**Background**

Jobbing shops and toolrooms mill single parts and short batches on general-purpose milling machines. They need a heavy machine vise on a swivel base, so that work can be cut at an angle without resetting the vise on the table. We make workholding and machine accessories. We have our own milling, turning, grinding and hardening, and regular suppliers for castings, forgings, pressings, cold-formed parts, weldments, mouldings, plating and painting.

**Goals**

- Grip work 140 mm wide or more, and open to at least 140 mm.
- Clamp with at least 25 kN from a two-handed pull of no more than 450 N.
- Hold the work down as it is clamped. The work seat is to lie parallel to the table within 0.05 mm in 100 mm.
- Run from fully open to closed by hand within 40 seconds.
- Turn to any angle, set within 1 degree by eye, and hold it against a 3 kN cutting force acting 120 mm from the turning axis.
- Take an occasional thin plate 300 mm long, for light cuts.
- Work without the swivel base when height is short.

**Constraints**

- Volume: 3,000 a year.
- Factory cost: 300 euros or less.
- Tables: 320 mm wide and up, with 18 mm T-slots to ISO 299 and M16 hold-down bolts.
- Drive: must also accept the 19 mm sockets on our customers' torque wrenches.
- Height above the table with any loose handle removed: 180 mm at most, or 135 mm without the base.
- Length with any loose handle removed: 500 mm at most.
- Mass: 50 kg at most, as two people or a hoist will lift it.
- Duty: fifty clampings a working day for ten years. It must stay clamped under vibration with nobody holding the handle.
- Environment: indoors, under coolant and chips, cleaned with a brush and hose.

## Design

**What the pull has to become**

I start at the operator's hands. A 220 mm handle, folded 12 degrees past square, has a lever of 220 × cos 12° = 215 mm. At 450 N that gives 97 Nm. The screw must turn this into 25 kN at the work, hold by itself, and close the vise in 40 seconds.

The thread is a compromise between speed and holding. A 3 mm lead needs 53 turns for 160 mm, too many at one turn a second. A 10 mm lead on a 26 mm screw has an angle near 8 degrees, and a greased thread with friction 0.1 holds only to about 6. Tr26 × 5 needs 32 turns and has a lead angle of 3.9 degrees. I make it left-hand, so that turning clockwise closes the jaws.

With a tired oil film, friction 0.17, each kilonewton of thrust costs about 2.9 Nm, so 97 Nm gives about 33 kN. A plain thrust collar of 17 mm mean radius would add as much again and leave about 17 kN. A roller thrust bearing is therefore worth buying. A hydraulic booster would cut the effort further, but pump, seals and piston do not fit a 300 euro vise.

The same pull on a freshly greased thread, friction 0.1, gives about 48 kN. I size the load path for that.

**Keeping the work down**

The screw must run below the rails, to leave the space between the jaws free. If it pushed the jaw directly, 28 kN at the work, 22 mm above the rails, would be opposed by a push 35 mm below them. That is 1,600 Nm trying to lift the front of the jaw through whatever play the guides have.

I let a long nut carry a hook instead. Its 45 degree face presses on a half-ball in the movable jaw and drives the jaw forward and down. With friction 0.1 on these faces, about 85% of the thrust reaches the work: 28 kN, with 25 kN downward. On the greased thread it is 41 kN and 36 kN. The half-ball and 1.2 mm of play at the jaw's tongue let the jaw swing half a degree to suit the work.

The reaction tips the nut. Its pull under the rails centres about 115 mm from its rear face, so a 100 mm nut would cock. I make it 160 mm long and let it run beneath the fixed jaw, where it adds nothing to the vise's length. The hook's neck is 43 mm thick and 42 mm wide. Bending and tension there reach about 160 N/mm² nominal in the greased case, so the nut is ductile iron GJS-600, with a large radius at the foot.

The hook's flat sees 57 kN on the 19 mm half-ball, or 200 N/mm². The half-ball is hardened 100Cr6. An M12 set screw in the jaw's back draws the jaw along when the vise opens. Backed well out, it lets the jaw lift off for cleaning.

**Body and jaws**

The body joins rails, screw boss and swivel flange, and it is hollow. At 3,000 a year a cored sand casting in GJL-300 beats a weldment, which would need many seams and more straightening. The rails are 20 mm thick and stand 54 mm apart. They are pinched between the jaw above and the nut's shoulders below, and are induction hardened and ground. Both thrust faces of the boss are open from above, so a cutter reaches them while the body lies on its underside.

The fixed jaw is a plain C45 block, milled from bar. A 12 × 8 key takes the thrust and two M12 screws from below hold the jaw down. The screws sit 40 mm ahead of the jaw's rear edge. With 41 kN at the very top of the plate they see about 23 kN each.

The movable jaw has a cavity and a cup, so I cast it in GJS-600. Both jaws are 42 mm high and drilled front and back. With the plates moved to the outside, a thin workpiece lies on the jaw tops between them. The plates are 42CrMo4, hardened and ground, 160 × 45 × 18 mm. They sit 0.3 mm clear of the rails.

**Turning and locking**

A single central clamp would work at perhaps 45 mm radius and need 67 kN to hold 360 Nm. The screw and nut also lie directly above it. Two M16 T-bolts in a circular slot at 92 mm radius do better. At 80 Nm each pulls about 25 kN, and with friction 0.12 they hold 2 × 25 × 0.12 × 92 = 550 Nm.

The base is also sand-cast GJL-300, and a pressed-in pivot centres the body. Its lugs point along the T-slot, so keys and hold-down bolts share one slot and the width stays at 278 mm. The scale is a cone, readable from above, with one mark per degree at 1.9 mm spacing. The dish and the circular slot drain into the keyway below.

The body has crossed keyways of its own. Without the base, it takes the same table keys and bolts down by its ears.

**Screw, handle and assembly**

The screw is C45 bar, turned and threaded. Its 20 mm neck carries 153 N/mm² in compression and 62 in torsion, about 190 combined. A collar on M24 × 1.5 sets 0.1 mm of end play. The 19 mm hexagon is induction hardened and takes either the handle or a torque wrench. A groove turned round it, 4 mm wide and 1 mm deeper than the flats, is for the handle's catch. Its 17 mm core carries 101 N/mm² in torsion at 97 Nm, about 174 combined, so the neck remains the more heavily stressed, nominally. Both have sharp corners in the model. These need radii, and their notch stress must be worked out for fatigue.

The handle socket is turned, broached, cross-drilled and tapped. If it only slipped on the hexagon, the 0.8 kg handle could fall off and land on a foot. An M5 dog-point screw through its wall therefore enters the hexagon's groove, in any of the six positions. The screw has a locking patch and lies below the surface. The bar is drop forged, because ball, taper and flat eye come out in one piece. T-bolts are cold headed. The bearing, jaw key, handle pin, screws, nuts and washers are bought.

Assembly goes in this order:

1. Put the bearing on the screw, run the screw into the nut, and slide both into the body from the fixed-jaw end.
2. Fit and lock the collar.
3. Screw the plates to the jaws.
4. Grease the half-ball into its cup, lower the movable jaw over the hook and fit the set screw.
5. Fit the key and the fixed jaw.
6. Press the pivot into the base, pass the T-bolts through their entry and fit the table keys.
7. Lower the body on and add washers and nuts. Pin the bar in its socket, slip the handle on last and turn its catch screw down into the groove.

**Check against the brief**

- Grip width and opening: met, 160 mm each against 140.
- Clamping force: met by calculation, about 28 kN against 25 at 450 N, if the second hand lies over the first on the ball. Side by side they pull nearer the pin, and less than 194 mm from it the force falls below 25 kN, so a longer bar must be worked out for that grip. Friction decides it, so a load cell must confirm it.
- Hold-down: the jaw is held by calculation, 25 kN downward. That the work stays seated is not shown: the fixed jaw's lean has to be worked out and the seat tried with a feeler.
- Parallelism: missed under load by my estimate, and to be tested. I estimate that the rails' inner edges lift 0.06 mm at full clamping force, which could spoil it under load. Before release, the rails, the walls that carry them and above all the thinner floor that ties those walls together must be stiffened until the work seat stays within 0.05 mm in 100 mm at that force. The thickness of each has still to be worked out, from the lift of the rails and the tilt that it gives the seat, within the 13.7 mm of height and 6.7 kg that the brief leaves. The model does not have this stiffening yet.
- Closing time: met where the bar swings right round, 32 seconds at one turn a second against 40. Straight out or in part turns it is still to be timed, and a short crank added if that is too slow.
- Swivel: any angle, and half a division can be judged by eye. Holding is met by calculation, 550 Nm against 360.
- Thin plates: met, 214 to 374 mm between the outside plates. They stand only 3.3 mm above the jaws, so this is for light clamping.
- Use without the base: met with the screw across the table's slots. Along them the keys fit, but the ears do not line up with slots at the usual spacings.
- Height: met, 161 mm against 180, or 121 mm against 135 without the base.
- Length: met, 453 mm against 500 without the handle.
- Mass: met, 43.25 kg against 50.
- Table, bolts and drive: met, with a 278 mm wide base for the 320 mm table, 18 mm slots for M16 and a 19 mm hexagon. The hold-down seats are 38 mm wide and take a normal M16 washer, not the extra-wide kind.
- Staying clamped: the thread holds itself by calculation, 3.9 degrees of lead against about 6 of friction; under vibration, to be tested.
- Life: to be tested. Ten years is 125,000 clampings, and the peak in the hook's throat is well above the nominal stress. A greased thread at full pull is the case to run.
- Coolant and chips: the bearing is cased and the body drains, but the screw and ways have no seals and need regular washing.
- Cost: not costed, so 300 euros is not shown. Supplier prices and our machining times must be added up before release. Sand castings, the plain fixed jaw, the bought bearing and the purely mechanical wedge serve it.

I accept some limits. One arm at 200 N gives only about 13 kN. The folded handle swings below table level, so a full turn needs the table's edge within about 240 mm of the pivot; otherwise the bar is worked in part turns or spun straight out. The handle comes off for a torque wrench only with a 2.5 mm key, and its catch screw must be turned down again when it goes back on. The swivel has no detent. The bearing's static rating, about 70 kN as I remember it, must be checked in the catalogue.

design.py (build123d, millimetres) builds the pieces and their assembly, and ends with product, the parts list, where each made piece names the folder of its shop programs. Its other words: bodies: what moves as one, the first standing still; joins: how the copies of a body hold; joints: a tree, each at 0 in the pose drawn; holds_by: the pair that keeps a setting, or hand, or load; stops: copies that meet at the end of a range; couples: gears, screws, belts and cables; order: each copy with the way it comes from, and how far; show: about six seconds of the product at work; stands: false if it is held, hung or bolted down; mounted: what a wall, door or bench holds; edge: stands at a table's edge; yearly: how many are made in a year; spec: the ratings, loads, sizes and flows of such a product; turn: leaves its place by turning; lead: screwed in along its way. Part 1 of 2:

FILE: design.py
from functools import cache
from math import acos, atan2, cos, hypot, radians, sin, sqrt, tan

from build123d import *


# Swivel base
BASE_H, FOOT_R, FOOT_H, GUTTER_H, GUTTER_RIM = 40, 139, 16, 9, 7
LUG_X, LUG_END_W, LUG_PAD_W = 160, 110, 56
HOLD_DOWN_PITCH, SLOT_W, LUG_SEAT_D, LUG_SEAT_H = 275, 18, 38, 10  # M16 in T-slot 18: washer ISO 7089 and nut DIN 6330 clear the body
SCALE_TOP_R, SCALE_FOOT_R, SCALE_H = 110, 119, 17
TICK_D, TICK_DEPTH = 1.191, 0.2  # milled ticks are wider than rolled ones
TICK_H = {90: 12, 10: 8, 5: 6, 1: 4}  # a tick's height by the degrees between its like; the longest say that the jaws are square to the keys
BOLT_R, HEAD_ROOM_W, HEAD_ROOM_H, BASE_LIP = 92, 28, 12, 10  # circular T-slot
ENTRY_D, ENTRY_H, ENTRY_ANGLE = 36, 20, 37  # the T-bolts go in from below, away from the usual settings
HUB_R, DISH_R, DISH_DEPTH, HOLLOW_H, DRAIN_D = 26, 68, 22, 10, 8
DRAINS = [(side * r, 0) for side in (-1, 1) for r in ((HUB_R + DISH_R) / 2, BOLT_R)]  # from dish and slot into the keyway
PIVOT_SHANK_D, PIVOT_SHANK_L, PIVOT_D, PIVOT_H, PIVOT_GRIP, PIVOT_PLAY = 25, 24, 30, 13, 0.035, 0.1
KEYWAY_W, KEYWAY_DEPTH = 18, 5  # for T-slot 18, ISO 299
TABLE_KEY_X, TABLE_KEY_L, TABLE_KEY_H, TABLE_KEY_PLAY, TABLE_KEY_SEAT, TABLE_KEY_LEAD = 112, 25, 10, 0.02, 3.5, 1  # 18 h8
T_BOLT_D, T_BOLT_L, T_HEAD_W, T_HEAD_D, T_HEAD_H, T_HEAD_CHAMFER = 16, 43, 25, 32, 9, 2.5  # a slack head rides over the entry's rim
WASHER_T, SWIVEL_NUT_TURN = 3, 20

# Body
WIDTH, FRONT, BACK, RAIL_H, FRONT_R, BACK_R = 146, -235, 150, 76, 14, 3
FLANGE_W, FLANGE_FRONT, FLANGE_BACK, FLANGE_FRONT_R, FLANGE_BACK_R = 204, -260, 174, 32, 14
TROUGH_H, RIM_H, RIM_W, DRAIN_X, DRAIN_SLOPE = 9, 16, 7, 47, 10
EAR_H, EAR_ROOT_W, EAR_TAPER, PAD_W, PAD_H, SEAT_D, SEAT_DEPTH = 17, 86, 30, 58, 13, 31, 2
INDEX_R, INDEX_ANGLE, INDEX_H, INDEX_PAD_W, INDEX_PAD_H = SCALE_TOP_R + 0.5, 10, 6, 14, 8  # the scale is read against a mark on a milled pad
KEY_HOLES = [(-215, 0), (135, 0), (0, -58), (0, 58)]  # for the table keys, when the body is used without its base
GAP, GAP_FLOOR, LIP_H = 54, 60, 56
CHANNEL_W, CHANNEL_FLOOR, CHANNEL_ROOF, CHANNEL_R, LIPS_W = 86, 14, 57, 7, 72
BOSS_END, BOSS_W, CROWN_R, CROWN_TOP, RUN_OUT_L, RUN_OUT_H = -171, 66, 22, 70.5, 18, 60
WINDOW_X, WINDOW_Z, WINDOW_SLANT = (-205, -135), (20, 41), 9
AXIS_H, JOURNAL_D, COLLAR_SEAT_X, BEARING_SEAT_X = 41, 25, -233.5, -191
SEAT_FOOT, SEAT_R = 17, 6.35  # both thrust faces of the boss are milled from above, while the body lies on its underside
WALL_DRAFT, DRAFT, FORGE_DRAFT, CAST_R = 1, 2, 6, 3

# Jaws
PLATE_W, PLATE_H, PLATE_T, PLATE_PITCH, PLATE_HOLE_H = 160, 45, 18, 98, 24
PLATE_HOLE, PLATE_COUNTERBORE, PLATE_SEAT, PLATE_SEAT_R = 10.5, 18, 7, 0.76
PLATE_LIFT = 0.3  # more than a plate floats on its screws, so it never scrapes the rails
FIXED_L, JAW_L, JAW_H, OPENING, EDGE = 52, 126, 42, 160, 0.5  # one height for both jaws: work lies on their tops when the plates are outside
KEY_X, KEY_W, KEY_H, KEY_L, KEY_PLAY, KEY_TOP_PLAY = 128, 12, 8, 140, 0.02, 0.3
KEY_SCREW_PITCH, KEY_SCREW_HOLE, KEY_SCREW_COUNTERBORE, KEY_SCREW_SEAT = 100, 4.5, 8, 3.5
JAW_BOLT_X, JAW_BOLT_PITCH, JAW_BOLT_HOLE, JAW_BOLT_COUNTERBORE, JAW_BOLT_SEAT, LOCK_WASHER_T = 110, 120, 13.5, 20, 21.5, 2.5
TONGUE_H, WAY_PLAY, RELIEF_D, ARCH_R = 8, 0.1, 3.969, 34
TONGUE_W = GAP - 1.2  # the jaw swings half a degree to suit the work
ADJUSTER_D, ADJUSTER_L, ADJUSTER_H = 12, 50, 12
CAVITY_W, CAVITY_H, CAVITY_R, REAR_WALL, RAMP_LIP_X, LIP_ANGLE = 47, 34, 4, 24, 96, 40  # narrower than the tongue, whose flanks run through
POCKET_L, POCKET_W, POCKET_Y = 62, 21, 52.5
SEGMENT_D, SOCKET_D, SEGMENT_X, SEGMENT_H, WEDGE_GAP, WELL_D, WELL_DEPTH = 19, 19.05, 106, 16, 2, 4, 1
TAP_HOLES = {4: (3.3, 8, 11), 6: (5, 14.5, 18), 10: (8.5, 20.5, 25), 12: (10.2, 16, 19)}  # core, thread depth, drilled depth
FIXED_X = BACK - FIXED_L
JAW_X = FIXED_X - 2 * PLATE_T - JAW_L
RAMP_X = SEGMENT_X - SEGMENT_H + WEDGE_GAP * sqrt(2)  # where the ramp's plane meets the sliding face
SEAT = Location((SEGMENT_X, 0, SEGMENT_H), (0, 135, 0))  # square to the wedge

# Lead screw and nut: Tr26 x 5 left-hand, ISO 2904
THREAD_D, LEAD, THREAD_DEPTH, CREST_PLAY, ROOT_W, FLANK = 26, 5, 2.75, 0.25, 1.8, 15
SHOULDER_D, SHOULDER_L, NECK_D, THREAD_START, SCREW_L, JOURNAL_PLAY = 40, 8, 20, 20, 220, 0.04
NUT_L, NUT_THREAD_L, NUT_BORE, NUT_W, NUT_KEEL_W = 160, 50, 28, 76, 28
NUT_KEEL, NUT_WAIST, NUT_TOP = -22, 3, 24  # from the screw's axis
HOOK_W, HOOK_NECK, HOOK_NOSE, HOOK_H, HOOK_R = 42, 41, 63, 66, 8
HOOK_FOOT, HOOK_FOOT_R = 50, 19  # the neck flares into the nut's top
NUT_X = BOSS_END + OPENING
NUT_SHOULDER = LIP_H - AXIS_H - WAY_PLAY
WEDGE_X, WEDGE_Z = JAW_X + SEGMENT_X - NUT_X, RAIL_H + SEGMENT_H - AXIS_H
BEARING_OD, BEARING_H, BEARING_WASHER_T, BEARING_CASE_T = 43, 11, 3, 0.5  # roller thrust bearing ARZ 11 25 43: its case keeps grease in and chips out
SCREW_X = BEARING_SEAT_X + BEARING_H
COLLAR_D, COLLAR_L, COLLAR_THREAD, COLLAR_PITCH, END_PLAY, COLLAR_TURN = 40, 15, 24, 1.5, 0.1, -75
JOURNAL_L, JOURNAL_LEAD, UNDERCUT_D, UNDERCUT_W, STUD_L, HEX_AF, HEX_L = 53, 2, 21.6, 3, 20, 19, 26  # the hexagon takes a spanner of 19, DIN 475
COLLAR_X = COLLAR_SEAT_X - END_PLAY
HEX_END = SCREW_X - JOURNAL_L - STUD_L - HEX_L

# Handle
RING_D, RING_L, WAIST_D, WAIST_L, FORK_D, FORK_END_R, FORK_GAP = 35, 10, 32, 3, 38, 15, 14
HEX_PLAY, HEX_DEPTH, PILOT_D, PILOT_DEPTH = 0.2, 17, 19.5, 20  # the flat pilot hole stops short of the fork
PIN_AT, PIN_D, PIN_L, PIN_GRIP = 41, 8, 35, 0.03
CATCH_AT, CATCH_D, CATCH_L, CATCH_TIP_D, CATCH_TIP_L, GROOVE_D, GROOVE_W = 5, 5, 8, 3.5, 2.5, 17, 4  # a dog-point screw in the hexagon's groove keeps the handle on
EYE_R, EYE_L, EYE_T, EYE_FLAT, EYE_TAPER, EYE_PLAY, PIN_PLAY = 16, 33, 16, 25, 7, 0.15, 0.1  # the cheeks take the torque before the pin does
BAR_L, BAR_ROOT_D, BAR_TIP_D, BALL_D = 220, 18, 13, 32
HANDLE_TURN, HANDLE_FOLD = 20, 12  # the bar rises by the first, and is folded past square by the second
FORK_ROOT = PIN_AT - (EYE_R + FORK_D / 2 * sin(radians(HANDLE_FOLD - EYE_TAPER))) / cos(radians(HANDLE_FOLD - EYE_TAPER))  # stops the bar
MOUTH_X = HEX_END + HEX_DEPTH
NUT_PHASE = (SCREW_X + THREAD_START - NUT_X + LEAD / 2 + LEAD * HANDLE_TURN / 360) % LEAD  # where the nut's groove takes the screw's ridge

UP = (Align.CENTER, Align.CENTER, Align.MIN)
DOWN = (Align.CENTER, Align.CENTER, Align.MAX)


def level(shape, z):
    return shape.edges().filter_by(lambda e: abs(e.bounding_box().min.Z - z) + abs(e.bounding_box().max.Z - z) < 0.01)


def slope(angle):
    return tan(radians(angle))


def turned(outline, axis=Axis.Z):
    """A solid of revolution from (radius, place along the axis) corners."""
    with BuildPart() as solid:
        with BuildSketch(Plane.XZ):
            Polygon(*[p if axis == Axis.Z else p[::-1] for p in outline], align=None)
        revolve(axis=axis)
    return solid.part


def drafted(plan, height, radius=0, angle=DRAFT):
    """A cast pad that narrows upward, with a rounded top edge."""
    pads = []
    for face in plan.faces():
        with BuildPart() as pad:
            extrude(face, height, dir=(0, 0, 1))
            draft(pad.faces().filter_by(Axis.Z, reverse=True), Plane.XY, angle)
            if radius:
                fillet(level(pad, height), radius)
        pads.append(pad.part)
    return Part() + pads


def sunk(plan, top, depth, radius=0, angle=DRAFT):
    """The same, downward from a height: a cast hollow."""
    return Pos(Z=top) * drafted(plan, depth, radius, angle).mirror(Plane.XY)


def tapped(d):
    """The room of a blind tapped hole that runs down from its mouth."""
    core, thread, depth = TAP_HOLES[d]
    return turned([(0, 0), (d / 2, 0), (d / 2, -thread), (core / 2, -thread), (core / 2, -depth), (0, -depth - core / 2 * slope(20))])


def thread_grooves(root_r, way, start, turns):
    """The turns of a left-hand trapezoidal groove along X, which opens outward (way 1) or inward (-1)."""
    depth = THREAD_DEPTH + 0.3
    mouth = ROOT_W / 2 + depth * slope(FLANK)
    with BuildPart() as groove:
        with BuildLine():
            Helix(LEAD, LEAD, root_r, lefthand=True)
        with BuildSketch(Plane.XZ):
            Polygon((root_r, -ROOT_W / 2), (root_r + way * depth, -mouth), (root_r + way * depth, mouth), (root_r, ROOT_W / 2), align=None)
        sweep(is_frenet=True)
    return [Plane.YZ.offset(start + LEAD * k) * groove.part for k in range(turns)]


def base_casting(stock=0):
    """The base without its cuts; stock lies on the underside, the top and the scale."""
    touch = atan2(LUG_END_W / 2, LUG_X) + acos(FOOT_R / hypot(LUG_X, LUG_END_W / 2))
    x, y = FOOT_R * cos(touch), FOOT_R * sin(touch)
    with BuildSketch() as foot:
        with BuildLine():
            for way in (1, -1):
                Polyline((way * x, y), (way * LUG_X, LUG_END_W / 2), (way * LUG_X, -LUG_END_W / 2), (way * x, -y))
                ThreePointArc((x, way * y), (0, way * FOOT_R), (-x, way * y))
        make_face()
        fillet(foot.vertices().filter_by(lambda v: abs(v.X) > LUG_X - 1), 2 * CAST_R)
    with BuildSketch() as gutter:
        offset(foot.sketch, -GUTTER_RIM)
        Circle(SCALE_FOOT_R + 0.5, mode=Mode.SUBTRACT)
        Rectangle(2 * LUG_X, LUG_PAD_W, mode=Mode.SUBTRACT)
        fillet(gutter.vertices().filter_by(lambda v: abs(v.Y) < LUG_END_W / 2), CAST_R + 2)
    top, floor = BASE_H + stock, BASE_H - DISH_DEPTH
    with BuildPart() as base:
        add(drafted(foot.sketch, FOOT_H, 2))
        add(turned([(0, FOOT_H), (SCALE_FOOT_R + 0.5, FOOT_H), (SCALE_FOOT_R, BASE_H - SCALE_H + 1.5 * stock), (SCALE_TOP_R + stock / 2, top), (0, top)]))
        add(sunk(gutter.sketch, FOOT_H, FOOT_H - GUTTER_H, CAST_R, 5), mode=Mode.SUBTRACT)
        if stock:
            add(sunk(foot.sketch, 0, stock))
        # Dish round the hub
        add(turned([(HUB_R + 1, floor), (DISH_R - 1, floor), (DISH_R, BASE_H + 4), (HUB_R, BASE_H + 4)]), mode=Mode.SUBTRACT)
        fillet(level(base, floor), 2 * CAST_R)
    return base.part


def base_hollows(below=0):
    """Cored out of the underside, on both sides of the keyway's bar"""
    with BuildSketch() as plan:
        Circle(SCALE_TOP_R + below * slope(DRAFT))
        Rectangle(2 * LUG_X, LUG_PAD_W - 2 * below * slope(DRAFT), mode=Mode.SUBTRACT)
        fillet(plan.vertices(), 3 * CAST_R + below * slope(DRAFT))
    return Pos(Z=-below) * drafted(plan.sketch, HOLLOW_H + below, CAST_R)


def tick_ends(degrees):
    """Radius and height of the centre of a tick's round groove, at its foot and above the top face."""
    height = next(h for step, h in TICK_H.items() if (degrees - INDEX_ANGLE) % step == 0)
    return [(SCALE_TOP_R + (SCALE_FOOT_R - SCALE_TOP_R) * down / SCALE_H + TICK_D / 2 - TICK_DEPTH, BASE_H - down) for down in (height, -0.5)]


@cache
def make_swivel_base():
    lip, throat, room = BASE_H - BASE_LIP, SLOT_W / 2, HEAD_ROOM_W / 2
    half_slot = [(throat, BASE_H), (throat, lip), (room, lip), (room, lip - HEAD_ROOM_H)]
    with BuildPart() as base:
        add(base_casting())
        add(base_hollows(), mode=Mode.SUBTRACT)
        add(turned([(BOLT_R + r, z) for r, z in half_slot] + [(BOLT_R - r, z) for r, z in half_slot[::-1]]), mode=Mode.SUBTRACT)
        with PolarLocations(BOLT_R, 1, ENTRY_ANGLE):
            Cylinder(ENTRY_D / 2, ENTRY_H, align=UP, mode=Mode.SUBTRACT)
        Cylinder(PIVOT_SHANK_D / 2, BASE_H, align=UP, mode=Mode.SUBTRACT)
        Box(2 * LUG_X, KEYWAY_W, KEYWAY_DEPTH, align=UP, mode=Mode.SUBTRACT)
        with Locations(*[Location((x, 0, KEYWAY_DEPTH), (180, 0, 0)) for x in (-TABLE_KEY_X, TABLE_KEY_X)]):
            add(tapped(6), mode=Mode.SUBTRACT)
        with Locations(*DRAINS):
            Cylinder(DRAIN_D / 2, lip, align=UP, mode=Mode.SUBTRACT)
        for height, width in ((0, SLOT_W), (LUG_SEAT_H, LUG_SEAT_D)):
            with BuildSketch(Plane.XY.offset(height)):
                with PolarLocations(HOLD_DOWN_PITCH / 2 + 20, 2):
                    SlotCenterToCenter(40, width)
            extrude(amount=FOOT_H, mode=Mode.SUBTRACT)
        # Scale of 360 degrees
        ticks = []
        for degrees in range(360):
            (r0, z0), (r1, z1) = tick_ends(degrees)
            ticks.append(Rot(Z=degrees) * Solid.extrude(Face(Wire.make_circle(TICK_D / 2, Plane((r0, 0, z0)))), (r1 - r0, 0, z1 - z0)))
        add(ticks, mode=Mode.SUBTRACT)
    return base.part


def rounded_plan(front, back, width, front_r, back_r, grow=0):
    with BuildSketch() as plan:
        with Locations(((front + back) / 2, 0)):
            Rectangle(back - front + 2 * grow, width + 2 * grow)
        fillet(plan.vertices().group_by(Axis.X)[0], front_r + grow)
        fillet(plan.vertices().group_by(Axis.X)[-1], back_r + grow)
    return plan.sketch


def body_casting(stock=0):
    """The outside of the body; stock lies on the underside and the rails."""
    flange = (FLANGE_FRONT, FLANGE_BACK, FLANGE_W, FLANGE_FRONT_R, FLANGE_BACK_R)
    walls = rounded_plan(FRONT, BACK, WIDTH, FRONT_R, BACK_R, (RAIL_H - TROUGH_H) * slope(WALL_DRAFT))
    with BuildSketch() as outline:
        add(rounded_plan(*flange))
        Circle(SCALE_TOP_R)
    with BuildPart() as rim:
        add(drafted(rounded_plan(*flange), RIM_H))
        add(sunk(rounded_plan(*flange, -RIM_W), RIM_H, RIM_H - TROUGH_H, CAST_R, 8), mode=Mode.SUBTRACT)
        fillet(level(rim, RIM_H), 2)
        with BuildSketch(Plane.XZ):  # drains, on both sides of the ears
            Polygon((-DRAIN_X, TROUGH_H), (DRAIN_X, TROUGH_H), (DRAIN_X + DRAIN_SLOPE, RIM_H), (-DRAIN_X - DRAIN_SLOPE, RIM_H), align=None)
        extrude(amount=FLANGE_W, both=True, mode=Mode.SUBTRACT)
    with BuildSketch() as ears:
        with PolarLocations(WIDTH / 2 - 10, 2, 90):
            Trapezoid(EAR_ROOT_W + 20 * slope(EAR_TAPER), 58, 90 - EAR_TAPER, rotation=-90, align=(Align.CENTER, Align.MIN))
    with BuildSketch() as pad:
        with Locations((FLANGE_FRONT, 0)):
            Rectangle(70, PAD_W)
    with BuildSketch() as index_pads:
        with PolarLocations(INDEX_R, 2, 90 + INDEX_ANGLE):
            Rectangle(2 * CAST_R, INDEX_PAD_W)
    with BuildPart() as body:
        Box(-3 * FLANGE_FRONT, 2 * FLANGE_W, TROUGH_H, align=UP)
        with Locations((0, 0, TROUGH_H)):
            add(drafted(walls, RAIL_H + stock - TROUGH_H, angle=WALL_DRAFT))
            add([drafted(ears.sketch, EAR_H - TROUGH_H, 2, 12), drafted(pad.sketch, PAD_H - TROUGH_H, angle=40)])
        fillet(level(body, TROUGH_H).filter_by(lambda e: abs(e.center().Y) < FLANGE_W - 1 and abs(e.center().X) < -1.4 * FLANGE_FRONT), CAST_R)
        add(drafted(outline.sketch, 2 * RAIL_H), mode=Mode.INTERSECT)
        add([rim.part, drafted(index_pads.sketch, INDEX_PAD_H)])
        if stock:
            add(sunk(outline.sketch + index_pads.sketch, 0, stock))
    return body.part


def body_hollow(stock=0):
    """Channel, gap and windows; stock lies on the rails' flanks and undersides, and round the thrust bearing."""
    standing = (Align.CENTER, Align.MIN)
    with BuildPart() as hollow:
        with BuildSketch(Plane.YZ.offset(BOSS_END)):
            with Locations((0, CHANNEL_FLOOR)):
                RectangleRounded(CHANNEL_W, CHANNEL_ROOF - CHANNEL_FLOOR, CHANNEL_R, align=standing)
            with Locations((0, LIP_H - stock)):  # the lips that the nut pulls against
                Rectangle(LIPS_W, RAIL_H, align=standing, mode=Mode.SUBTRACT)
            with Locations((0, AXIS_H)):
                Rectangle(GAP - 2 * stock, RAIL_H, align=standing)
        extrude(amount=BACK + 10 - BOSS_END)
        with BuildSketch(Plane.YZ.offset(BOSS_END)):  # run-out for the lips' cutter
            with Locations((0, CHANNEL_FLOOR)):
                RectangleRounded(CHANNEL_W, RUN_OUT_H - CHANNEL_FLOOR, CHANNEL_R, align=standing)
        extrude(amount=RUN_OUT_L)
        with BuildSketch(Plane.YZ.offset(BOSS_END)):
            with Locations((0, GAP_FLOOR)):
                Rectangle(GAP - 2 * stock, RAIL_H + AXIS_H - GAP_FLOOR, align=standing)
            with Locations((0, CROWN_TOP - CROWN_R)):
                Circle(CROWN_R, mode=Mode.SUBTRACT)
        extrude(amount=FRONT - 5 - BOSS_END)
        with BuildSketch(Plane.XY.offset(SEAT_FOOT + stock)):  # room for the thrust bearing
            with Locations((BOSS_END, 0)):
                RectangleRounded(2 * (BOSS_END - BEARING_SEAT_X - stock), GAP - 2 * stock, SEAT_R)
        extrude(amount=RAIL_H)
        (x0, x1), (z0, z1) = WINDOW_X, WINDOW_Z
        with BuildSketch(Plane.XZ.offset(BOSS_W / 2), Plane.XZ.offset(-WIDTH / 2 - 5)) as window:
            Polygon((x0, z0), (x1, z0), (x1, z1), (x0 + WINDOW_SLANT, z1), align=None)
            fillet(window.vertices(), 7)
        extrude(amount=WIDTH / 2 + 5 - BOSS_W / 2)
    return hollow.part


@cache
def make_body():
    with BuildPart() as body:
        add(body_casting())
        add(body_hollow(), mode=Mode.SUBTRACT)
        # Collar seat and screw bore
        with BuildSketch(Plane.XY.offset(SEAT_FOOT)):
            with Locations((COLLAR_SEAT_X - SEAT_R, 0)):
                SlotOverall(GAP, 2 * SEAT_R, rotation=90)
        extrude(amount=RAIL_H, mode=Mode.SUBTRACT)
        with BuildSketch(Plane.YZ.offset(COLLAR_SEAT_X)):
            with Locations((0, AXIS_H)):
                Circle(JOURNAL_D / 2)
        extrude(amount=BEARING_SEAT_X - COLLAR_SEAT_X, mode=Mode.SUBTRACT)
        # Keyways along the screw and in line with the ears, pivot bore and jaw bolts
        Box(-2 * FLANGE_FRONT + 2, KEYWAY_W, KEYWAY_DEPTH, align=UP, mode=Mode.SUBTRACT)
        Box(KEYWAY_W, 2 * BOLT_R, KEYWAY_DEPTH, align=UP, mode=Mode.SUBTRACT)
        with Locations(*[Location((x, y, KEYWAY_DEPTH), (180, 0, 0)) for x, y in KEY_HOLES]):
            add(tapped(6), mode=Mode.SUBTRACT)
        Cylinder(PIVOT_D / 2, CHANNEL_FLOOR, align=UP, mode=Mode.SUBTRACT)
        with Locations(*[Location((JAW_BOLT_X, side * JAW_BOLT_PITCH / 2, 0), (180, 0, 0)) for side in (-1, 1)]):
            CounterBoreHole(JAW_BOLT_HOLE / 2, JAW_BOLT_COUNTERBORE / 2, JAW_BOLT_SEAT)
        # Slot for the jaw key
        with Locations((KEY_X, 0, RAIL_H)):
            Box(KEY_W, WIDTH + 2, KEY_H, mode=Mode.SUBTRACT)
        with Locations(*[(KEY_X, side * KEY_SCREW_PITCH / 2, RAIL_H - KEY_H / 2) for side in (-1, 1)]):
            add(tapped(4), mode=Mode.SUBTRACT)
        # Ears: bolt slots, washer seats, index mark
        with BuildSketch():
            with PolarLocations(BOLT_R + 20, 2, 90):
                SlotCenterToCenter(40, SLOT_W)
        extrude(amount=EAR_H, mode=Mode.SUBTRACT)
        with Locations((0, -BOLT_R, EAR_H - SEAT_DEPTH), (0, BOLT_R, EAR_H - SEAT_DEPTH)):
            Cylinder(SEAT_D / 2, EAR_H, align=UP, mode=Mode.SUBTRACT)
        with PolarLocations(INDEX_R, 2, 90 + INDEX_ANGLE):
            Box(2 * CAST_R, 2 * INDEX_PAD_W, EAR_H, align=(Align.MIN, Align.CENTER, Align.MIN), mode=Mode.SUBTRACT)
            with Locations((TICK_D / 2 - TICK_DEPTH, 0)):
                Cylinder(TICK_D / 2, INDEX_H, align=UP, mode=Mode.SUBTRACT)
    return body.part


def plate_holes(length):
    """The places of the plate screws in both faces of a jaw."""
    return [Location((x, side * PLATE_PITCH / 2, PLATE_HOLE_H), (0, turn, 0)) for x, turn in ((0, -90), (length, 90)) for side in (-1, 1)]


def make_fixed_jaw():
    with BuildPart() as jaw:
        Box(FIXED_L, WIDTH, JAW_H, align=(Align.MIN, Align.CENTER, Align.MIN))
        chamfer(level(jaw, JAW_H) + jaw.edges().filter_by(Axis.Z), EDGE)
        with Locations((KEY_X - FIXED_X, 0, 0)):
            Box(KEY_W, WIDTH, KEY_H + 2 * KEY_TOP_PLAY, mode=Mode.SUBTRACT)
        with Locations(*[Location((JAW_BOLT_X - FIXED_X, side * JAW_BOLT_PITCH / 2, 0), (180, 0, 0)) for side in (-1, 1)]):
            add(tapped(12), mode=Mode.SUBTRACT)
        # Drilled through and tapped from both ends, so that the plate may go on either face
        with Locations(*plate_holes(FIXED_L)):
            Hole(TAP_HOLES[10][0] / 2)
            add(tapped(10), mode=Mode.SUBTRACT)
    return jaw.part


def under_lip(z):
    """The point at that height on the chamfer under the jaw's lip."""
    return RAMP_LIP_X + (RAMP_LIP_X - RAMP_X - z) / slope(LIP_ANGLE), z


def jaw_cavity(stock=0):
    """The room for the hook, with the 45 degree ramp and the segment's cup at its front; stock lies in the cup."""
    below = -2 * TONGUE_H
    with BuildPart() as cavity:
        with BuildSketch(Plane.XZ) as side:  # the lip's chamfer clears the hook's throat
            Polygon((REAR_WALL, below), under_lip(below), (RAMP_LIP_X, RAMP_LIP_X - RAMP_X), (CAVITY_H + RAMP_X, CAVITY_H), (REAR_WALL, CAVITY_H), align=None)
            fillet(side.vertices().filter_by(lambda v: v.Y > below + 1), CAVITY_R + 1)
        extrude(amount=CAVITY_W / 2, both=True)
        fillet(cavity.edges().filter_by(Axis.Y, reverse=True).filter_by(lambda e: e.center().Z > below + 1), CAVITY_R)
        with Locations(SEAT):
            Sphere(SOCKET_D / 2 - stock)
            Cylinder(WELL_D / 2, SOCKET_D / 2 + WELL_DEPTH, align=UP)  # grease well
    return cavity.part


def jaw_pockets():
    with BuildSketch() as plan:
        with Locations((JAW_L / 2, -POCKET_Y), (JAW_L / 2, POCKET_Y)):
            RectangleRounded(POCKET_L, POCKET_W, 7)
    return Pos(Z=-TONGUE_H) * drafted(plan.sketch, CAVITY_H + TONGUE_H, CAST_R)


def make_movable_jaw():
    with BuildPart() as jaw:
        Box(JAW_L, WIDTH, JAW_H, align=(Align.MIN, Align.CENTER, Align.MIN))
        chamfer(level(jaw, JAW_H) + jaw.edges().filter_by(Axis.Z), EDGE)
        Box(JAW_L, TONGUE_W, TONGUE_H, align=(Align.MIN, Align.CENTER, Align.MAX))
        with BuildSketch(Plane.YZ):  # round reliefs beside the tongue
            with GridLocations(TONGUE_W + RELIEF_D, 0, 2, 1):
                Circle(RELIEF_D / 2)
        extrude(amount=JAW_L, mode=Mode.SUBTRACT)
        add([jaw_cavity(), jaw_pockets()], mode=Mode.SUBTRACT)
        # Arch that clears the boss, and the adjusting screw's hole
        with BuildSketch(Plane.YZ):
            with Locations((0, AXIS_H - RAIL_H)):
                Circle(ARCH_R)
            with Locations((0, ADJUSTER_H)):
                Circle(ADJUSTER_D / 2)
        extrude(amount=REAR_WALL + 1, mode=Mode.SUBTRACT)
        with Locations(*plate_holes(JAW_L)):
            add(tapped(10), mode=Mode.SUBTRACT)
    return jaw.part


def make_jaw_plate():
    with BuildPart() as plate:
        Box(PLATE_H, PLATE_W, PLATE_T, align=(Align.MIN, Align.CENTER, Align.MIN))
        chamfer(plate.edges(), EDGE)
        with Locations(*[(PLATE_HOLE_H - PLATE_LIFT, side * PLATE_PITCH / 2, PLATE_T) for side in (-1, 1)]):
            CounterBoreHole(PLATE_HOLE / 2, PLATE_COUNTERBORE / 2, PLATE_T - PLATE_SEAT)
        fillet(level(plate, PLATE_SEAT).sort_by(SortBy.RADIUS)[-2:], PLATE_SEAT_R)
    return plate.part


def nut_casting(stock=0):
    """The nut without its bore and wedge; stock lies on its rear face, shoulders and guide flanks."""
    guide, lean = (GAP - WAY_PLAY) / 2 + stock, 2 * stock * slope(DRAFT)
    half = [(NUT_KEEL_W / 2, NUT_KEEL), (NUT_W / 2, NUT_WAIST), (NUT_W / 2 - 0.5, NUT_SHOULDER + stock), (guide + lean, NUT_SHOULDER + stock), (guide, NUT_TOP)]
    with BuildPart() as nut:
        with BuildSketch(Plane.YZ.offset(-25)) as section:
            Polygon(*half, *[(-y, z) for y, z in half[::-1]], align=None)
            fillet(section.vertices().group_by(Axis.Y)[0], 10)
            if stock:
                fillet(section.vertices().group_by(Axis.Y)[-2].sort_by(Axis.X)[1:3], stock)
        extrude(amount=NUT_L + 25)
        with Locations((0, 0, NUT_TOP)):
            add(drafted(rounded_plan(-16, HOOK_NOSE + 2, HOOK_W, 8, 8), HOOK_H - NUT_TOP, 2 * CAST_R))
        fillet(level(nut, NUT_TOP).filter_by(lambda e: abs(e.center().Y) < HOOK_W / 2 + 1 and -18 < e.center().X < NUT_L - 1), CAST_R)
        # Both ends lean from the parting
        rear = [(-stock + abs(z - NUT_WAIST) * slope(WALL_DRAFT) * bool(stock), z) for z in (HOOK_H, NUT_WAIST, NUT_KEEL)]
        with BuildSketch(Plane.XZ):
            Polygon(*rear, *[(NUT_L - abs(z - NUT_WAIST) * slope(DRAFT), z) for z in (NUT_KEEL, NUT_WAIST, HOOK_H)], align=None)
        extrude(amount=NUT_W, both=True, mode=Mode.INTERSECT)
    return nut.part


def hook_throat():
    """The corners of the cut under the hook's nose: along the 45 degree face, down the neck, out along the nut's top."""
    ramp = WEDGE_X - WEDGE_Z
    return [(HOOK_H + ramp, HOOK_H), (HOOK_NECK, HOOK_NECK - ramp), (HOOK_FOOT, NUT_TOP), (HOOK_H + ramp + 10, NUT_TOP)]


@cache
def make_nut():
    with BuildPart() as nut:
        add(nut_casting())
        with BuildSketch(Plane.XZ) as throat:
            Polygon(*hook_throat(), align=None)
            fillet(throat.vertices().sort_by(Axis.X)[1], HOOK_FOOT_R)
            fillet(throat.vertices().sort_by(Axis.X)[0], HOOK_R)
        extrude(amount=HOOK_W, both=True, mode=Mode.SUBTRACT)
        root = THREAD_D / 2 + CREST_PLAY
        crest = root - THREAD_DEPTH
        add(turned([(0, 0), (root + 0.5, 0), (crest, root + 0.5 - crest), (crest, NUT_THREAD_L), (NUT_BORE / 2, NUT_THREAD_L), (NUT_BORE / 2, NUT_L), (0, NUT_L)], Axis.X), mode=Mode.SUBTRACT)
        for groove in thread_grooves(root, -1, NUT_PHASE - 2 * LEAD, NUT_THREAD_L // LEAD + 3):
            add(groove, mode=Mode.SUBTRACT, clean=False)
    return nut.part


def make_segment():
    with BuildPart() as segment:
        Sphere(SEGMENT_D / 2, arc_size1=0, align=UP)
    return segment.part


def screw_outline():
    """Radius and place of the lead screw's corners: the drive end, then the threaded end."""
    journal, stud, corner, major, neck = (JOURNAL_D - JOURNAL_PLAY) / 2, COLLAR_THREAD / 2, HEX_AF / sqrt(3), THREAD_D / 2, NECK_D / 2
    stud_end = -JOURNAL_L - STUD_L
    drive = [(corner - 1.5, stud_end - HEX_L), (corner, stud_end - HEX_L + 1.5), (corner, stud_end), (stud, stud_end + stud - corner),
             (stud, -JOURNAL_L), (journal, JOURNAL_LEAD - JOURNAL_L), (journal, 0), (SHOULDER_D / 2, 0)]
    threaded = [(SHOULDER_D / 2, SHOULDER_L), (neck, SHOULDER_L), (neck, THREAD_START), (major, THREAD_START), (major, SCREW_L - major + neck), (neck, SCREW_L)]
    return drive, threaded


@cache
def make_lead_screw():
    drive, threaded = screw_outline()
    end = drive[0][1]
    with BuildPart() as screw:
        add(turned([(0, end), *drive, *threaded, (0, SCREW_L)], Axis.X))
        with BuildSketch(Plane.YZ.offset(-JOURNAL_L)):
            Circle(JOURNAL_D / 2)
            Circle(UNDERCUT_D / 2, mode=Mode.SUBTRACT)
        extrude(amount=-UNDERCUT_W, mode=Mode.SUBTRACT)
        with BuildSketch(Plane.YZ.offset(end)):
            Circle(JOURNAL_D / 2)
            RegularPolygon(HEX_AF / 2, 6, major_radius=False, mode=Mode.SUBTRACT)
        extrude(amount=HEX_L, mode=Mode.SUBTRACT)
        with BuildSketch(Plane.YZ.offset(end + HEX_DEPTH - CATCH_AT - GROOVE_W / 2)):  # groove for the handle's catch
            Circle(JOURNAL_D / 2)
            Circle(GROOVE_D / 2, mode=Mode.SUBTRACT)
        extrude(amount=GROOVE_W, mode=Mode.SUBTRACT)
        for groove in thread_grooves(THREAD_D / 2 - THREAD_DEPTH, 1, THREAD_START - LEAD, (SCREW_L - THREAD_START) // LEAD + 2):
            add(groove, mode=Mode.SUBTRACT, clean=False)
    return screw.part


def make_collar():
    with BuildPart() as collar:
        Cylinder(COLLAR_D / 2, COLLAR_L, align=UP)
        chamfer(collar.edges().filter_by(GeomType.CIRCLE), 1)
        Hole(COLLAR_THREAD / 2)
        with Locations(Location((COLLAR_D / 2, 0, COLLAR_L / 2), (0, 90, 0))):
            Hole(3, COLLAR_D / 2)  # set screw
    return collar.part


def pivot_outline():
    shank, head = (PIVOT_SHANK_D + PIVOT_GRIP) / 2, (PIVOT_D - PIVOT_PLAY) / 2
    return [(shank - 0.7, -PIVOT_SHANK_L), (shank, 2 - PIVOT_SHANK_L), (shank, 0), (head, 0), (head, PIVOT_H - 1), (head - 1, PIVOT_H)]


def make_pivot():
    return turned([(0, -PIVOT_SHANK_L), *pivot_outline(), (0, PIVOT_H)])


def make_table_key():
    with BuildPart() as key:
        Box(TABLE_KEY_L, KEYWAY_W - TABLE_KEY_PLAY, TABLE_KEY_H, align=UP)
        chamfer(level(key, TABLE_KEY_H).filter_by(Axis.X), TABLE_KEY_LEAD)
        with Locations((0, 0, TABLE_KEY_H)):
            CounterBoreHole(3.3, 5.5, TABLE_KEY_H - TABLE_KEY_SEAT)
    return key.part


def make_t_bolt():
    with BuildPart() as bolt:
        Cylinder(T_HEAD_D / 2, T_HEAD_H, align=DOWN)
        chamfer(level(bolt, -T_HEAD_H), T_HEAD_CHAMFER)
        Box(T_HEAD_W, T_HEAD_W, T_HEAD_H, align=DOWN, mode=Mode.INTERSECT)
        Cylinder(T_BOLT_D / 2, T_BOLT_L, align=UP)
        chamfer(level(bolt, T_BOLT_L), 1.5)
    return bolt.part


def socket_outline():
    ring, waist, fork = RING_D / 2, WAIST_D / 2, FORK_D / 2
    return [(ring - 1, 0), (ring, 1), (ring, RING_L), (waist, RING_L), (waist, RING_L + WAIST_L), (ring, RING_L + WAIST_L), (fork, RING_L + WAIST_L + fork - ring), (fork, PIN_AT)]


def fork_lean():
    """Where a cheek's straight side meets its round end: the angle about the pin, from the mouth."""
    return atan2(FORK_D / 2, PIN_AT - FORK_ROOT) + acos(FORK_END_R / hypot(FORK_D / 2, PIN_AT - FORK_ROOT))


def fork_plan():
    """The fork as seen along its pin."""
    with BuildSketch() as plan:
        Rectangle(FORK_D, FORK_ROOT, align=(Align.CENTER, Align.MIN))
        x, y = FORK_END_R * sin(fork_lean()), PIN_AT - FORK_END_R * cos(fork_lean())
        Polygon((-FORK_D / 2, FORK_ROOT), (FORK_D / 2, FORK_ROOT), (x, y), (-x, y), align=None)
        with Locations((0, PIN_AT)):
            Circle(FORK_END_R)
    return plan.sketch


def make_handle_socket():
    with BuildPart() as socket:
        add(turned([(0, 0), *socket_outline(), (0, PIN_AT)]))
        with Locations((0, 0, PIN_AT)):
            Sphere(FORK_D / 2, arc_size1=0, align=UP)
        extrude(Plane.XZ * fork_plan(), FORK_D, both=True, mode=Mode.INTERSECT)
        with Locations((0, 0, FORK_ROOT)):
            Box(FORK_D + 2, FORK_GAP, 2 * PIN_AT, align=UP, mode=Mode.SUBTRACT)
        with Locations(Location((0, 0, PIN_AT), (90, 0, 0))):
            Hole((PIN_D - PIN_GRIP) / 2)
        with Locations(Location((0, 0, CATCH_AT), (90, 0, 0))):
            Cylinder(CATCH_D / 2, RING_D, align=UP, mode=Mode.SUBTRACT)  # catch screw, through one flat
        Cylinder(PILOT_D / 2, PILOT_DEPTH, align=UP, mode=Mode.SUBTRACT)
        with BuildSketch():
            RegularPolygon((HEX_AF + HEX_PLAY) / 2, 6, major_radius=False)
        extrude(amount=HEX_DEPTH, mode=Mode.SUBTRACT)
    return socket.part


def bar_forging():
    """The bar before its eye is milled and drilled."""
    with BuildPart() as bar:
        with BuildSketch() as eye:
            Circle(EYE_R)
            x, y = EYE_R * sin(radians(EYE_TAPER)), EYE_R * cos(radians(EYE_TAPER))
            shoulder = y - (EYE_L - x) * slope(EYE_TAPER)
            Polygon((x, -y), (EYE_L, -shoulder), (EYE_L, shoulder), (x, y), align=None)
            fillet(eye.vertices().group_by(Axis.X)[-1], 4)
        add(drafted(eye.sketch, EYE_T / 2, angle=FORGE_DRAFT))
        mirror(about=Plane.XY)
        add(turned([(0, EYE_L - 6), (EYE_T / 2 - 1, EYE_L - 6), (BAR_ROOT_D / 2, EYE_L + 1), (BAR_TIP_D / 2, BAR_L), (0, BAR_L)], Axis.X))
        with Locations(Location((BAR_L, 0, 0), (0, 90, 0))):
            Sphere(BALL_D / 2)
    return bar.part


def make_handle_bar():
    with BuildPart() as bar:
        add(bar_forging())
        with Locations(*[(EYE_FLAT, 0, side * (FORK_GAP - EYE_PLAY + EYE_T) / 2) for side in (-1, 1)]):
            Box(2 * EYE_L, 2 * EYE_L, EYE_T, align=(Align.MAX, Align.CENTER, Align.CENTER), mode=Mode.SUBTRACT)
        Hole((PIN_D + PIN_PLAY) / 2)
    return bar.part


# Bought parts
def make_cap_screw(d, length, head, key):
    with BuildPart() as screw:
        Cylinder(head / 2, d, align=UP)
        Cylinder(d / 2, length, align=DOWN)
        chamfer(level(screw, d) + level(screw, -length), 0.6)
        with BuildSketch(Plane.XY.offset(d)):
            RegularPolygon(key / 2, 6, major_radius=False)
        extrude(amount=-0.55 * d, mode=Mode.SUBTRACT)
    return screw.part


def make_set_screw(d, length, key):
    with BuildPart() as screw:
        Cylinder(d / 2, length, align=DOWN)
        chamfer(level(screw, -length), 0.6)
        with BuildSketch():
            RegularPolygon(key / 2, 6, major_radius=False)
        extrude(amount=-key, mode=Mode.SUBTRACT)
    return screw.part


def make_tipped_screw():
    with BuildPart() as screw:
        with Locations((0, 0, 8)):
            add(make_set_screw(6, 6.6, 3))
        Cylinder(2.9 / 2, 2, align=UP)
    return screw.part


def make_catch_screw():
    with BuildPart() as screw:
        with Locations((0, 0, CATCH_L)):
            add(make_set_screw(CATCH_D, CATCH_L - CATCH_TIP_L, 2.5))
        Cylinder(CATCH_TIP_D / 2, CATCH_TIP_L, align=UP)
    return screw.part


def make_hex_nut(d, flats, height):
    with BuildPart() as nut:
        Cylinder(flats / sqrt(3) + 0.1, height, align=UP)
        chamfer(nut.edges().filter_by(GeomType.CIRCLE), 1.8)
        with BuildSketch():
            RegularPolygon(flats / 2, 6, major_radius=False)
            Circle(d / 2, mode=Mode.SUBTRACT)
        extrude(amount=height, mode=Mode.INTERSECT)
    return nut.part


def make_jaw_key():
    with BuildPart() as key:
        Box(KEY_W - KEY_PLAY, KEY_L, KEY_H, align=UP)
        chamfer(key.edges().filter_by(Axis.Y), EDGE)
        with Locations(*[(0, side * KEY_SCREW_PITCH / 2, KEY_H) for side in (-1, 1)]):
            CounterBoreHole(KEY_SCREW_HOLE / 2, KEY_SCREW_COUNTERBORE / 2, KEY_H - KEY_SCREW_SEAT)
    return key.part


def make_cased_washer():
    bore, outside, wall = JOURNAL_D / 2 + 0.15, BEARING_OD / 2, BEARING_OD / 2 - BEARING_CASE_T
    return turned([(bore, 0), (outside - 1, 0), (outside, 1), (outside, BEARING_H - 0.5), (wall, BEARING_H - 0.5), (wall, BEARING_WASHER_T), (bore, BEARING_WASHER_T)])


def make_ring(bore, outside, height):
    return turned([(bore / 2, 0), (outside / 2, 0), (outside / 2, height), (bore / 2, height)])


def make_pin(d, length):
    with BuildPart() as pin:
        Cylinder(d / 2, length, align=UP)
        chamfer(pin.edges().filter_by(GeomType.CIRCLE), 0.8)
    return pin.part


BASE_Z = TABLE_KEY_H - KEYWAY_DEPTH
BODY_Z = BASE_Z + BASE_H
RAIL_Z, AXIS_Z = BODY_Z + RAIL_H, BODY_Z + AXIS_H
PIN_X = MOUTH_X - PIN_AT
PIN_AXIS = [0, -sin(radians(HANDLE_TURN)), cos(radians(HANDLE_TURN))]
BEARING = {"bought": "cylindrical roller thrust bearing ARZ 11 25 43, greased, in a steel case, 25 x 43 x 11", "material": "bearing steel 100Cr6", "finish": "blackened steel"}


def both(name):
    return [f"{name}-1", f"{name}-2"]

if __name__ == "__main__":
    along_screw = lambda x, turn=0: Location((x, 0, AXIS_Z), (turn, 0, 0))
    fixed_plate = Location(Plane((FIXED_X, 0, RAIL_Z + PLATE_LIFT), x_dir=(0, 0, 1), z_dir=(-1, 0, 0)))
    moving_plate = Location(Plane((JAW_X + JAW_L, 0, RAIL_Z + PLATE_LIFT), x_dir=(0, 0, 1), z_dir=(1, 0, 0)))
    table_keys = [Location((x, 0, TABLE_KEY_H), (180, 0, 0)) for x in (-TABLE_KEY_X, TABLE_KEY_X)]
    jaw_key = Pos(KEY_X, 0, RAIL_Z - KEY_H / 2)
    jaw_bolts = [Location((JAW_BOLT_X, side * JAW_BOLT_PITCH / 2, BODY_Z + JAW_BOLT_SEAT), (180, 0, 0)) for side in (-1, 1)]
    ears = [Pos(0, side * BOLT_R, BODY_Z + EAR_H - SEAT_DEPTH) for side in (-1, 1)]
    bearing = along_screw(BEARING_SEAT_X) * Rot(Y=90)
    collar = along_screw(COLLAR_X, COLLAR_TURN) * Rot(Y=-90)
    socket = along_screw(MOUTH_X, HANDLE_TURN - 90) * Rot(Y=-90)
    hinge = along_screw(PIN_X, HANDLE_TURN)
    plate, plate_screw, table_key, t_bolt = make_jaw_plate(), make_cap_screw(10, 25, 16, 8), make_table_key(), make_t_bolt()
    key_screw, jaw_bolt, lock_washer = make_cap_screw(6, 16, 10, 5), make_cap_screw(12, 70, 18, 10), make_ring(12.2, 18, LOCK_WASHER_T)
    washer, swivel_nut, jaw_key_screw = make_ring(17, 30, WASHER_T), make_hex_nut(16, 24, 14.8), make_cap_screw(4, 10, 7, 3)
    assembly = Compound(children=[
        Pos(Z=BASE_Z) * make_swivel_base(),  # Swivel base-1
        Pos(Z=BODY_Z) * make_pivot(),  # Pivot-1
        *[place * table_key for place in table_keys],  # Table key
        *[place * Pos(Z=TABLE_KEY_SEAT) * key_screw for place in table_keys],  # Key screw
        *[Pos(0, side * BOLT_R, BODY_Z - BASE_LIP) * t_bolt for side in (-1, 1)],  # T-bolt
        *[place * washer for place in ears],  # Swivel washer
        *[place * Pos(Z=WASHER_T) * Rot(Z=SWIVEL_NUT_TURN) * swivel_nut for place in ears],  # Swivel nut
        Pos(Z=BODY_Z) * make_body(),  # Body-1
        jaw_key * make_jaw_key(),  # Jaw key-1
        *[jaw_key * Pos(0, side * KEY_SCREW_PITCH / 2, KEY_SCREW_SEAT) * jaw_key_screw for side in (-1, 1)],  # Jaw key screw
        Pos(FIXED_X, 0, RAIL_Z) * make_fixed_jaw(),  # Fixed jaw-1
        *[place * lock_washer for place in jaw_bolts],  # Lock washer
        *[place * Pos(Z=LOCK_WASHER_T) * jaw_bolt for place in jaw_bolts],  # Jaw bolt
        Pos(JAW_X, 0, RAIL_Z) * make_movable_jaw(),  # Movable jaw-1
        *[place * plate for place in (fixed_plate, moving_plate)],  # Jaw plate
        *[place * Pos(PLATE_HOLE_H - PLATE_LIFT, side * PLATE_PITCH / 2, PLATE_SEAT) * plate_screw for place in (fixed_plate, moving_plate) for side in (-1, 1)],  # Plate screw
        Pos(JAW_X, 0, RAIL_Z) * SEAT * make_segment(),  # Segment-1
        Location((NUT_X - ADJUSTER_L - WAY_PLAY, 0, RAIL_Z + ADJUSTER_H), (0, -90, 0)) * make_set_screw(ADJUSTER_D, ADJUSTER_L, 6),  # Adjusting screw-1
        along_screw(NUT_X) * make_nut(),  # Nut-1
        along_screw(SCREW_X, HANDLE_TURN) * make_lead_screw(),  # Lead screw-1
        bearing * make_cased_washer(),  # Bearing housing washer-1
        bearing * Pos(Z=BEARING_WASHER_T) * make_ring(JOURNAL_D, BEARING_OD - 2 * BEARING_CASE_T - 0.2, BEARING_H - BEARING_WASHER_T),  # Bearing shaft washer-1
        collar * make_collar(),  # Collar-1
        collar * Location((COLLAR_THREAD / 2, 0, COLLAR_L / 2), (0, 90, 0)) * make_tipped_screw(),  # Collar screw-1
        socket * make_handle_socket(),  # Handle socket-1
        hinge * Rot(Z=90 - HANDLE_FOLD) * make_handle_bar(),  # Handle bar-1
        hinge * Pos(Z=-PIN_L / 2) * make_pin(PIN_D, PIN_L),  # Handle pin-1
        socket * Location((0, -GROOVE_D / 2, CATCH_AT), (90, 0, 0)) * make_catch_screw(),  # Catch screw-1
    ])

product = {
    "name": "Swivel-base machine vise, 160 mm", "yearly": 3000,
    "pieces": {
        "Swivel base": {"folder": "swivel_base", "material": "cast iron GJL-300", "finish": "#2f6f9f paint"},  # scale and machined faces stay bare
        "Body": {"folder": "body", "material": "cast iron GJL-300", "finish": "#2f6f9f paint"},  # rails, underside and bores stay bare
        "Fixed jaw": {"folder": "fixed_jaw", "material": "steel C45", "finish": "ground steel"},
        "Movable jaw": {"folder": "movable_jaw", "material": "ductile iron GJS-600", "finish": "ground steel"},
        "Jaw plate": {"folder": "jaw_plate", "material": "alloy steel 42CrMo4", "finish": "ground steel"},
        "Nut": {"folder": "nut", "material": "ductile iron GJS-600", "finish": "cast iron"},
        "Segment": {"folder": "segment", "material": "bearing steel 100Cr6", "finish": "ground steel"},
        "Lead screw": {"folder": "lead_screw", "material": "steel C45", "finish": "blackened steel",
                       "threads": [{"male": True, "d": COLLAR_THREAD, "pitch": COLLAR_PITCH, "from": [-JOURNAL_L - UNDERCUT_W, 0, 0], "to": [-JOURNAL_L - STUD_L, 0, 0]}]},
        "Collar": {"folder": "collar", "material": "steel C45", "finish": "blackened steel",
                   "threads": [{"male": False, "d": COLLAR_THREAD, "pitch": COLLAR_PITCH, "from": [0, 0, 0], "to": [0, 0, COLLAR_L]}]},
        "Pivot": {"folder": "pivot", "material": "steel C45", "finish": "steel"},
        "Table key": {"folder": "table_key", "material": "steel C45", "finish": "blackened steel"},
        "T-bolt": {"folder": "t_bolt", "material": "bolt steel 23MnB4", "finish": "blackened steel"},
        "Handle socket": {"folder": "handle_socket", "material": "steel C45", "finish": "zinc steel"},
        "Handle bar": {"folder": "handle_bar", "material": "steel C45", "finish": "zinc steel"},
        "Handle pin": {"bought": "ISO2338 8x35"},
        "Catch screw": {"bought": "dog-point set screw M5 x 8 with a nylon locking patch, socket 2.5", "material": "steel, 45H", "finish": "black steel", "grams": 0.8,
                        "threads": [{"male": True, "d": CATCH_D, "pitch": 0.8, "from": [0, 0, CATCH_TIP_L], "to": [0, 0, CATCH_L]}]},
        "Jaw key": {"bought": "parallel key DIN6885 F 12 x 8 x 140, square ends, for two M4 screws", "material": "steel C45", "finish": "steel", "grams": 100},
        "Key screw": {"bought": "ISO4762 M6x16"},
        "Jaw key screw": {"bought": "ISO4762 M4x10"},
        "Plate screw": {"bought": "ISO4762 M10x25"},
        "Jaw bolt": {"bought": "ISO4762 M12x70"},
        "Lock washer": {"bought": "spring lock washer M12, DIN 7980, square section, 12.2 x 18 x 2.5", "material": "zinc steel", "finish": "zinc steel", "grams": 2.3},
        "Adjusting screw": {"bought": "flat-point set screw M12 x 50 with a nylon locking patch, socket 6", "material": "steel, 45H", "finish": "black steel", "grams": 36,
                            "threads": [{"male": True, "d": ADJUSTER_D, "pitch": 1.75, "from": [0, 0, 0], "to": [0, 0, -ADJUSTER_L]}]},
        "Collar screw": {"bought": "set screw with brass tip M6 x 8, socket 3", "material": "steel, 45H", "finish": "black steel", "grams": 1,
                         "threads": [{"male": True, "d": 6, "pitch": 1, "from": [0, 0, 1.4], "to": [0, 0, 8]}]},
        "Swivel washer": {"bought": "ISO7089 M16", "finish": "blackened steel"},
        "Swivel nut": {"bought": "ISO4032 M16", "finish": "blackened steel"},
        "Bearing housing washer": {**BEARING, "grams": 26},  # with the case
        "Bearing shaft washer": {**BEARING, "grams": 44},  # with the rollers and their cage
    },
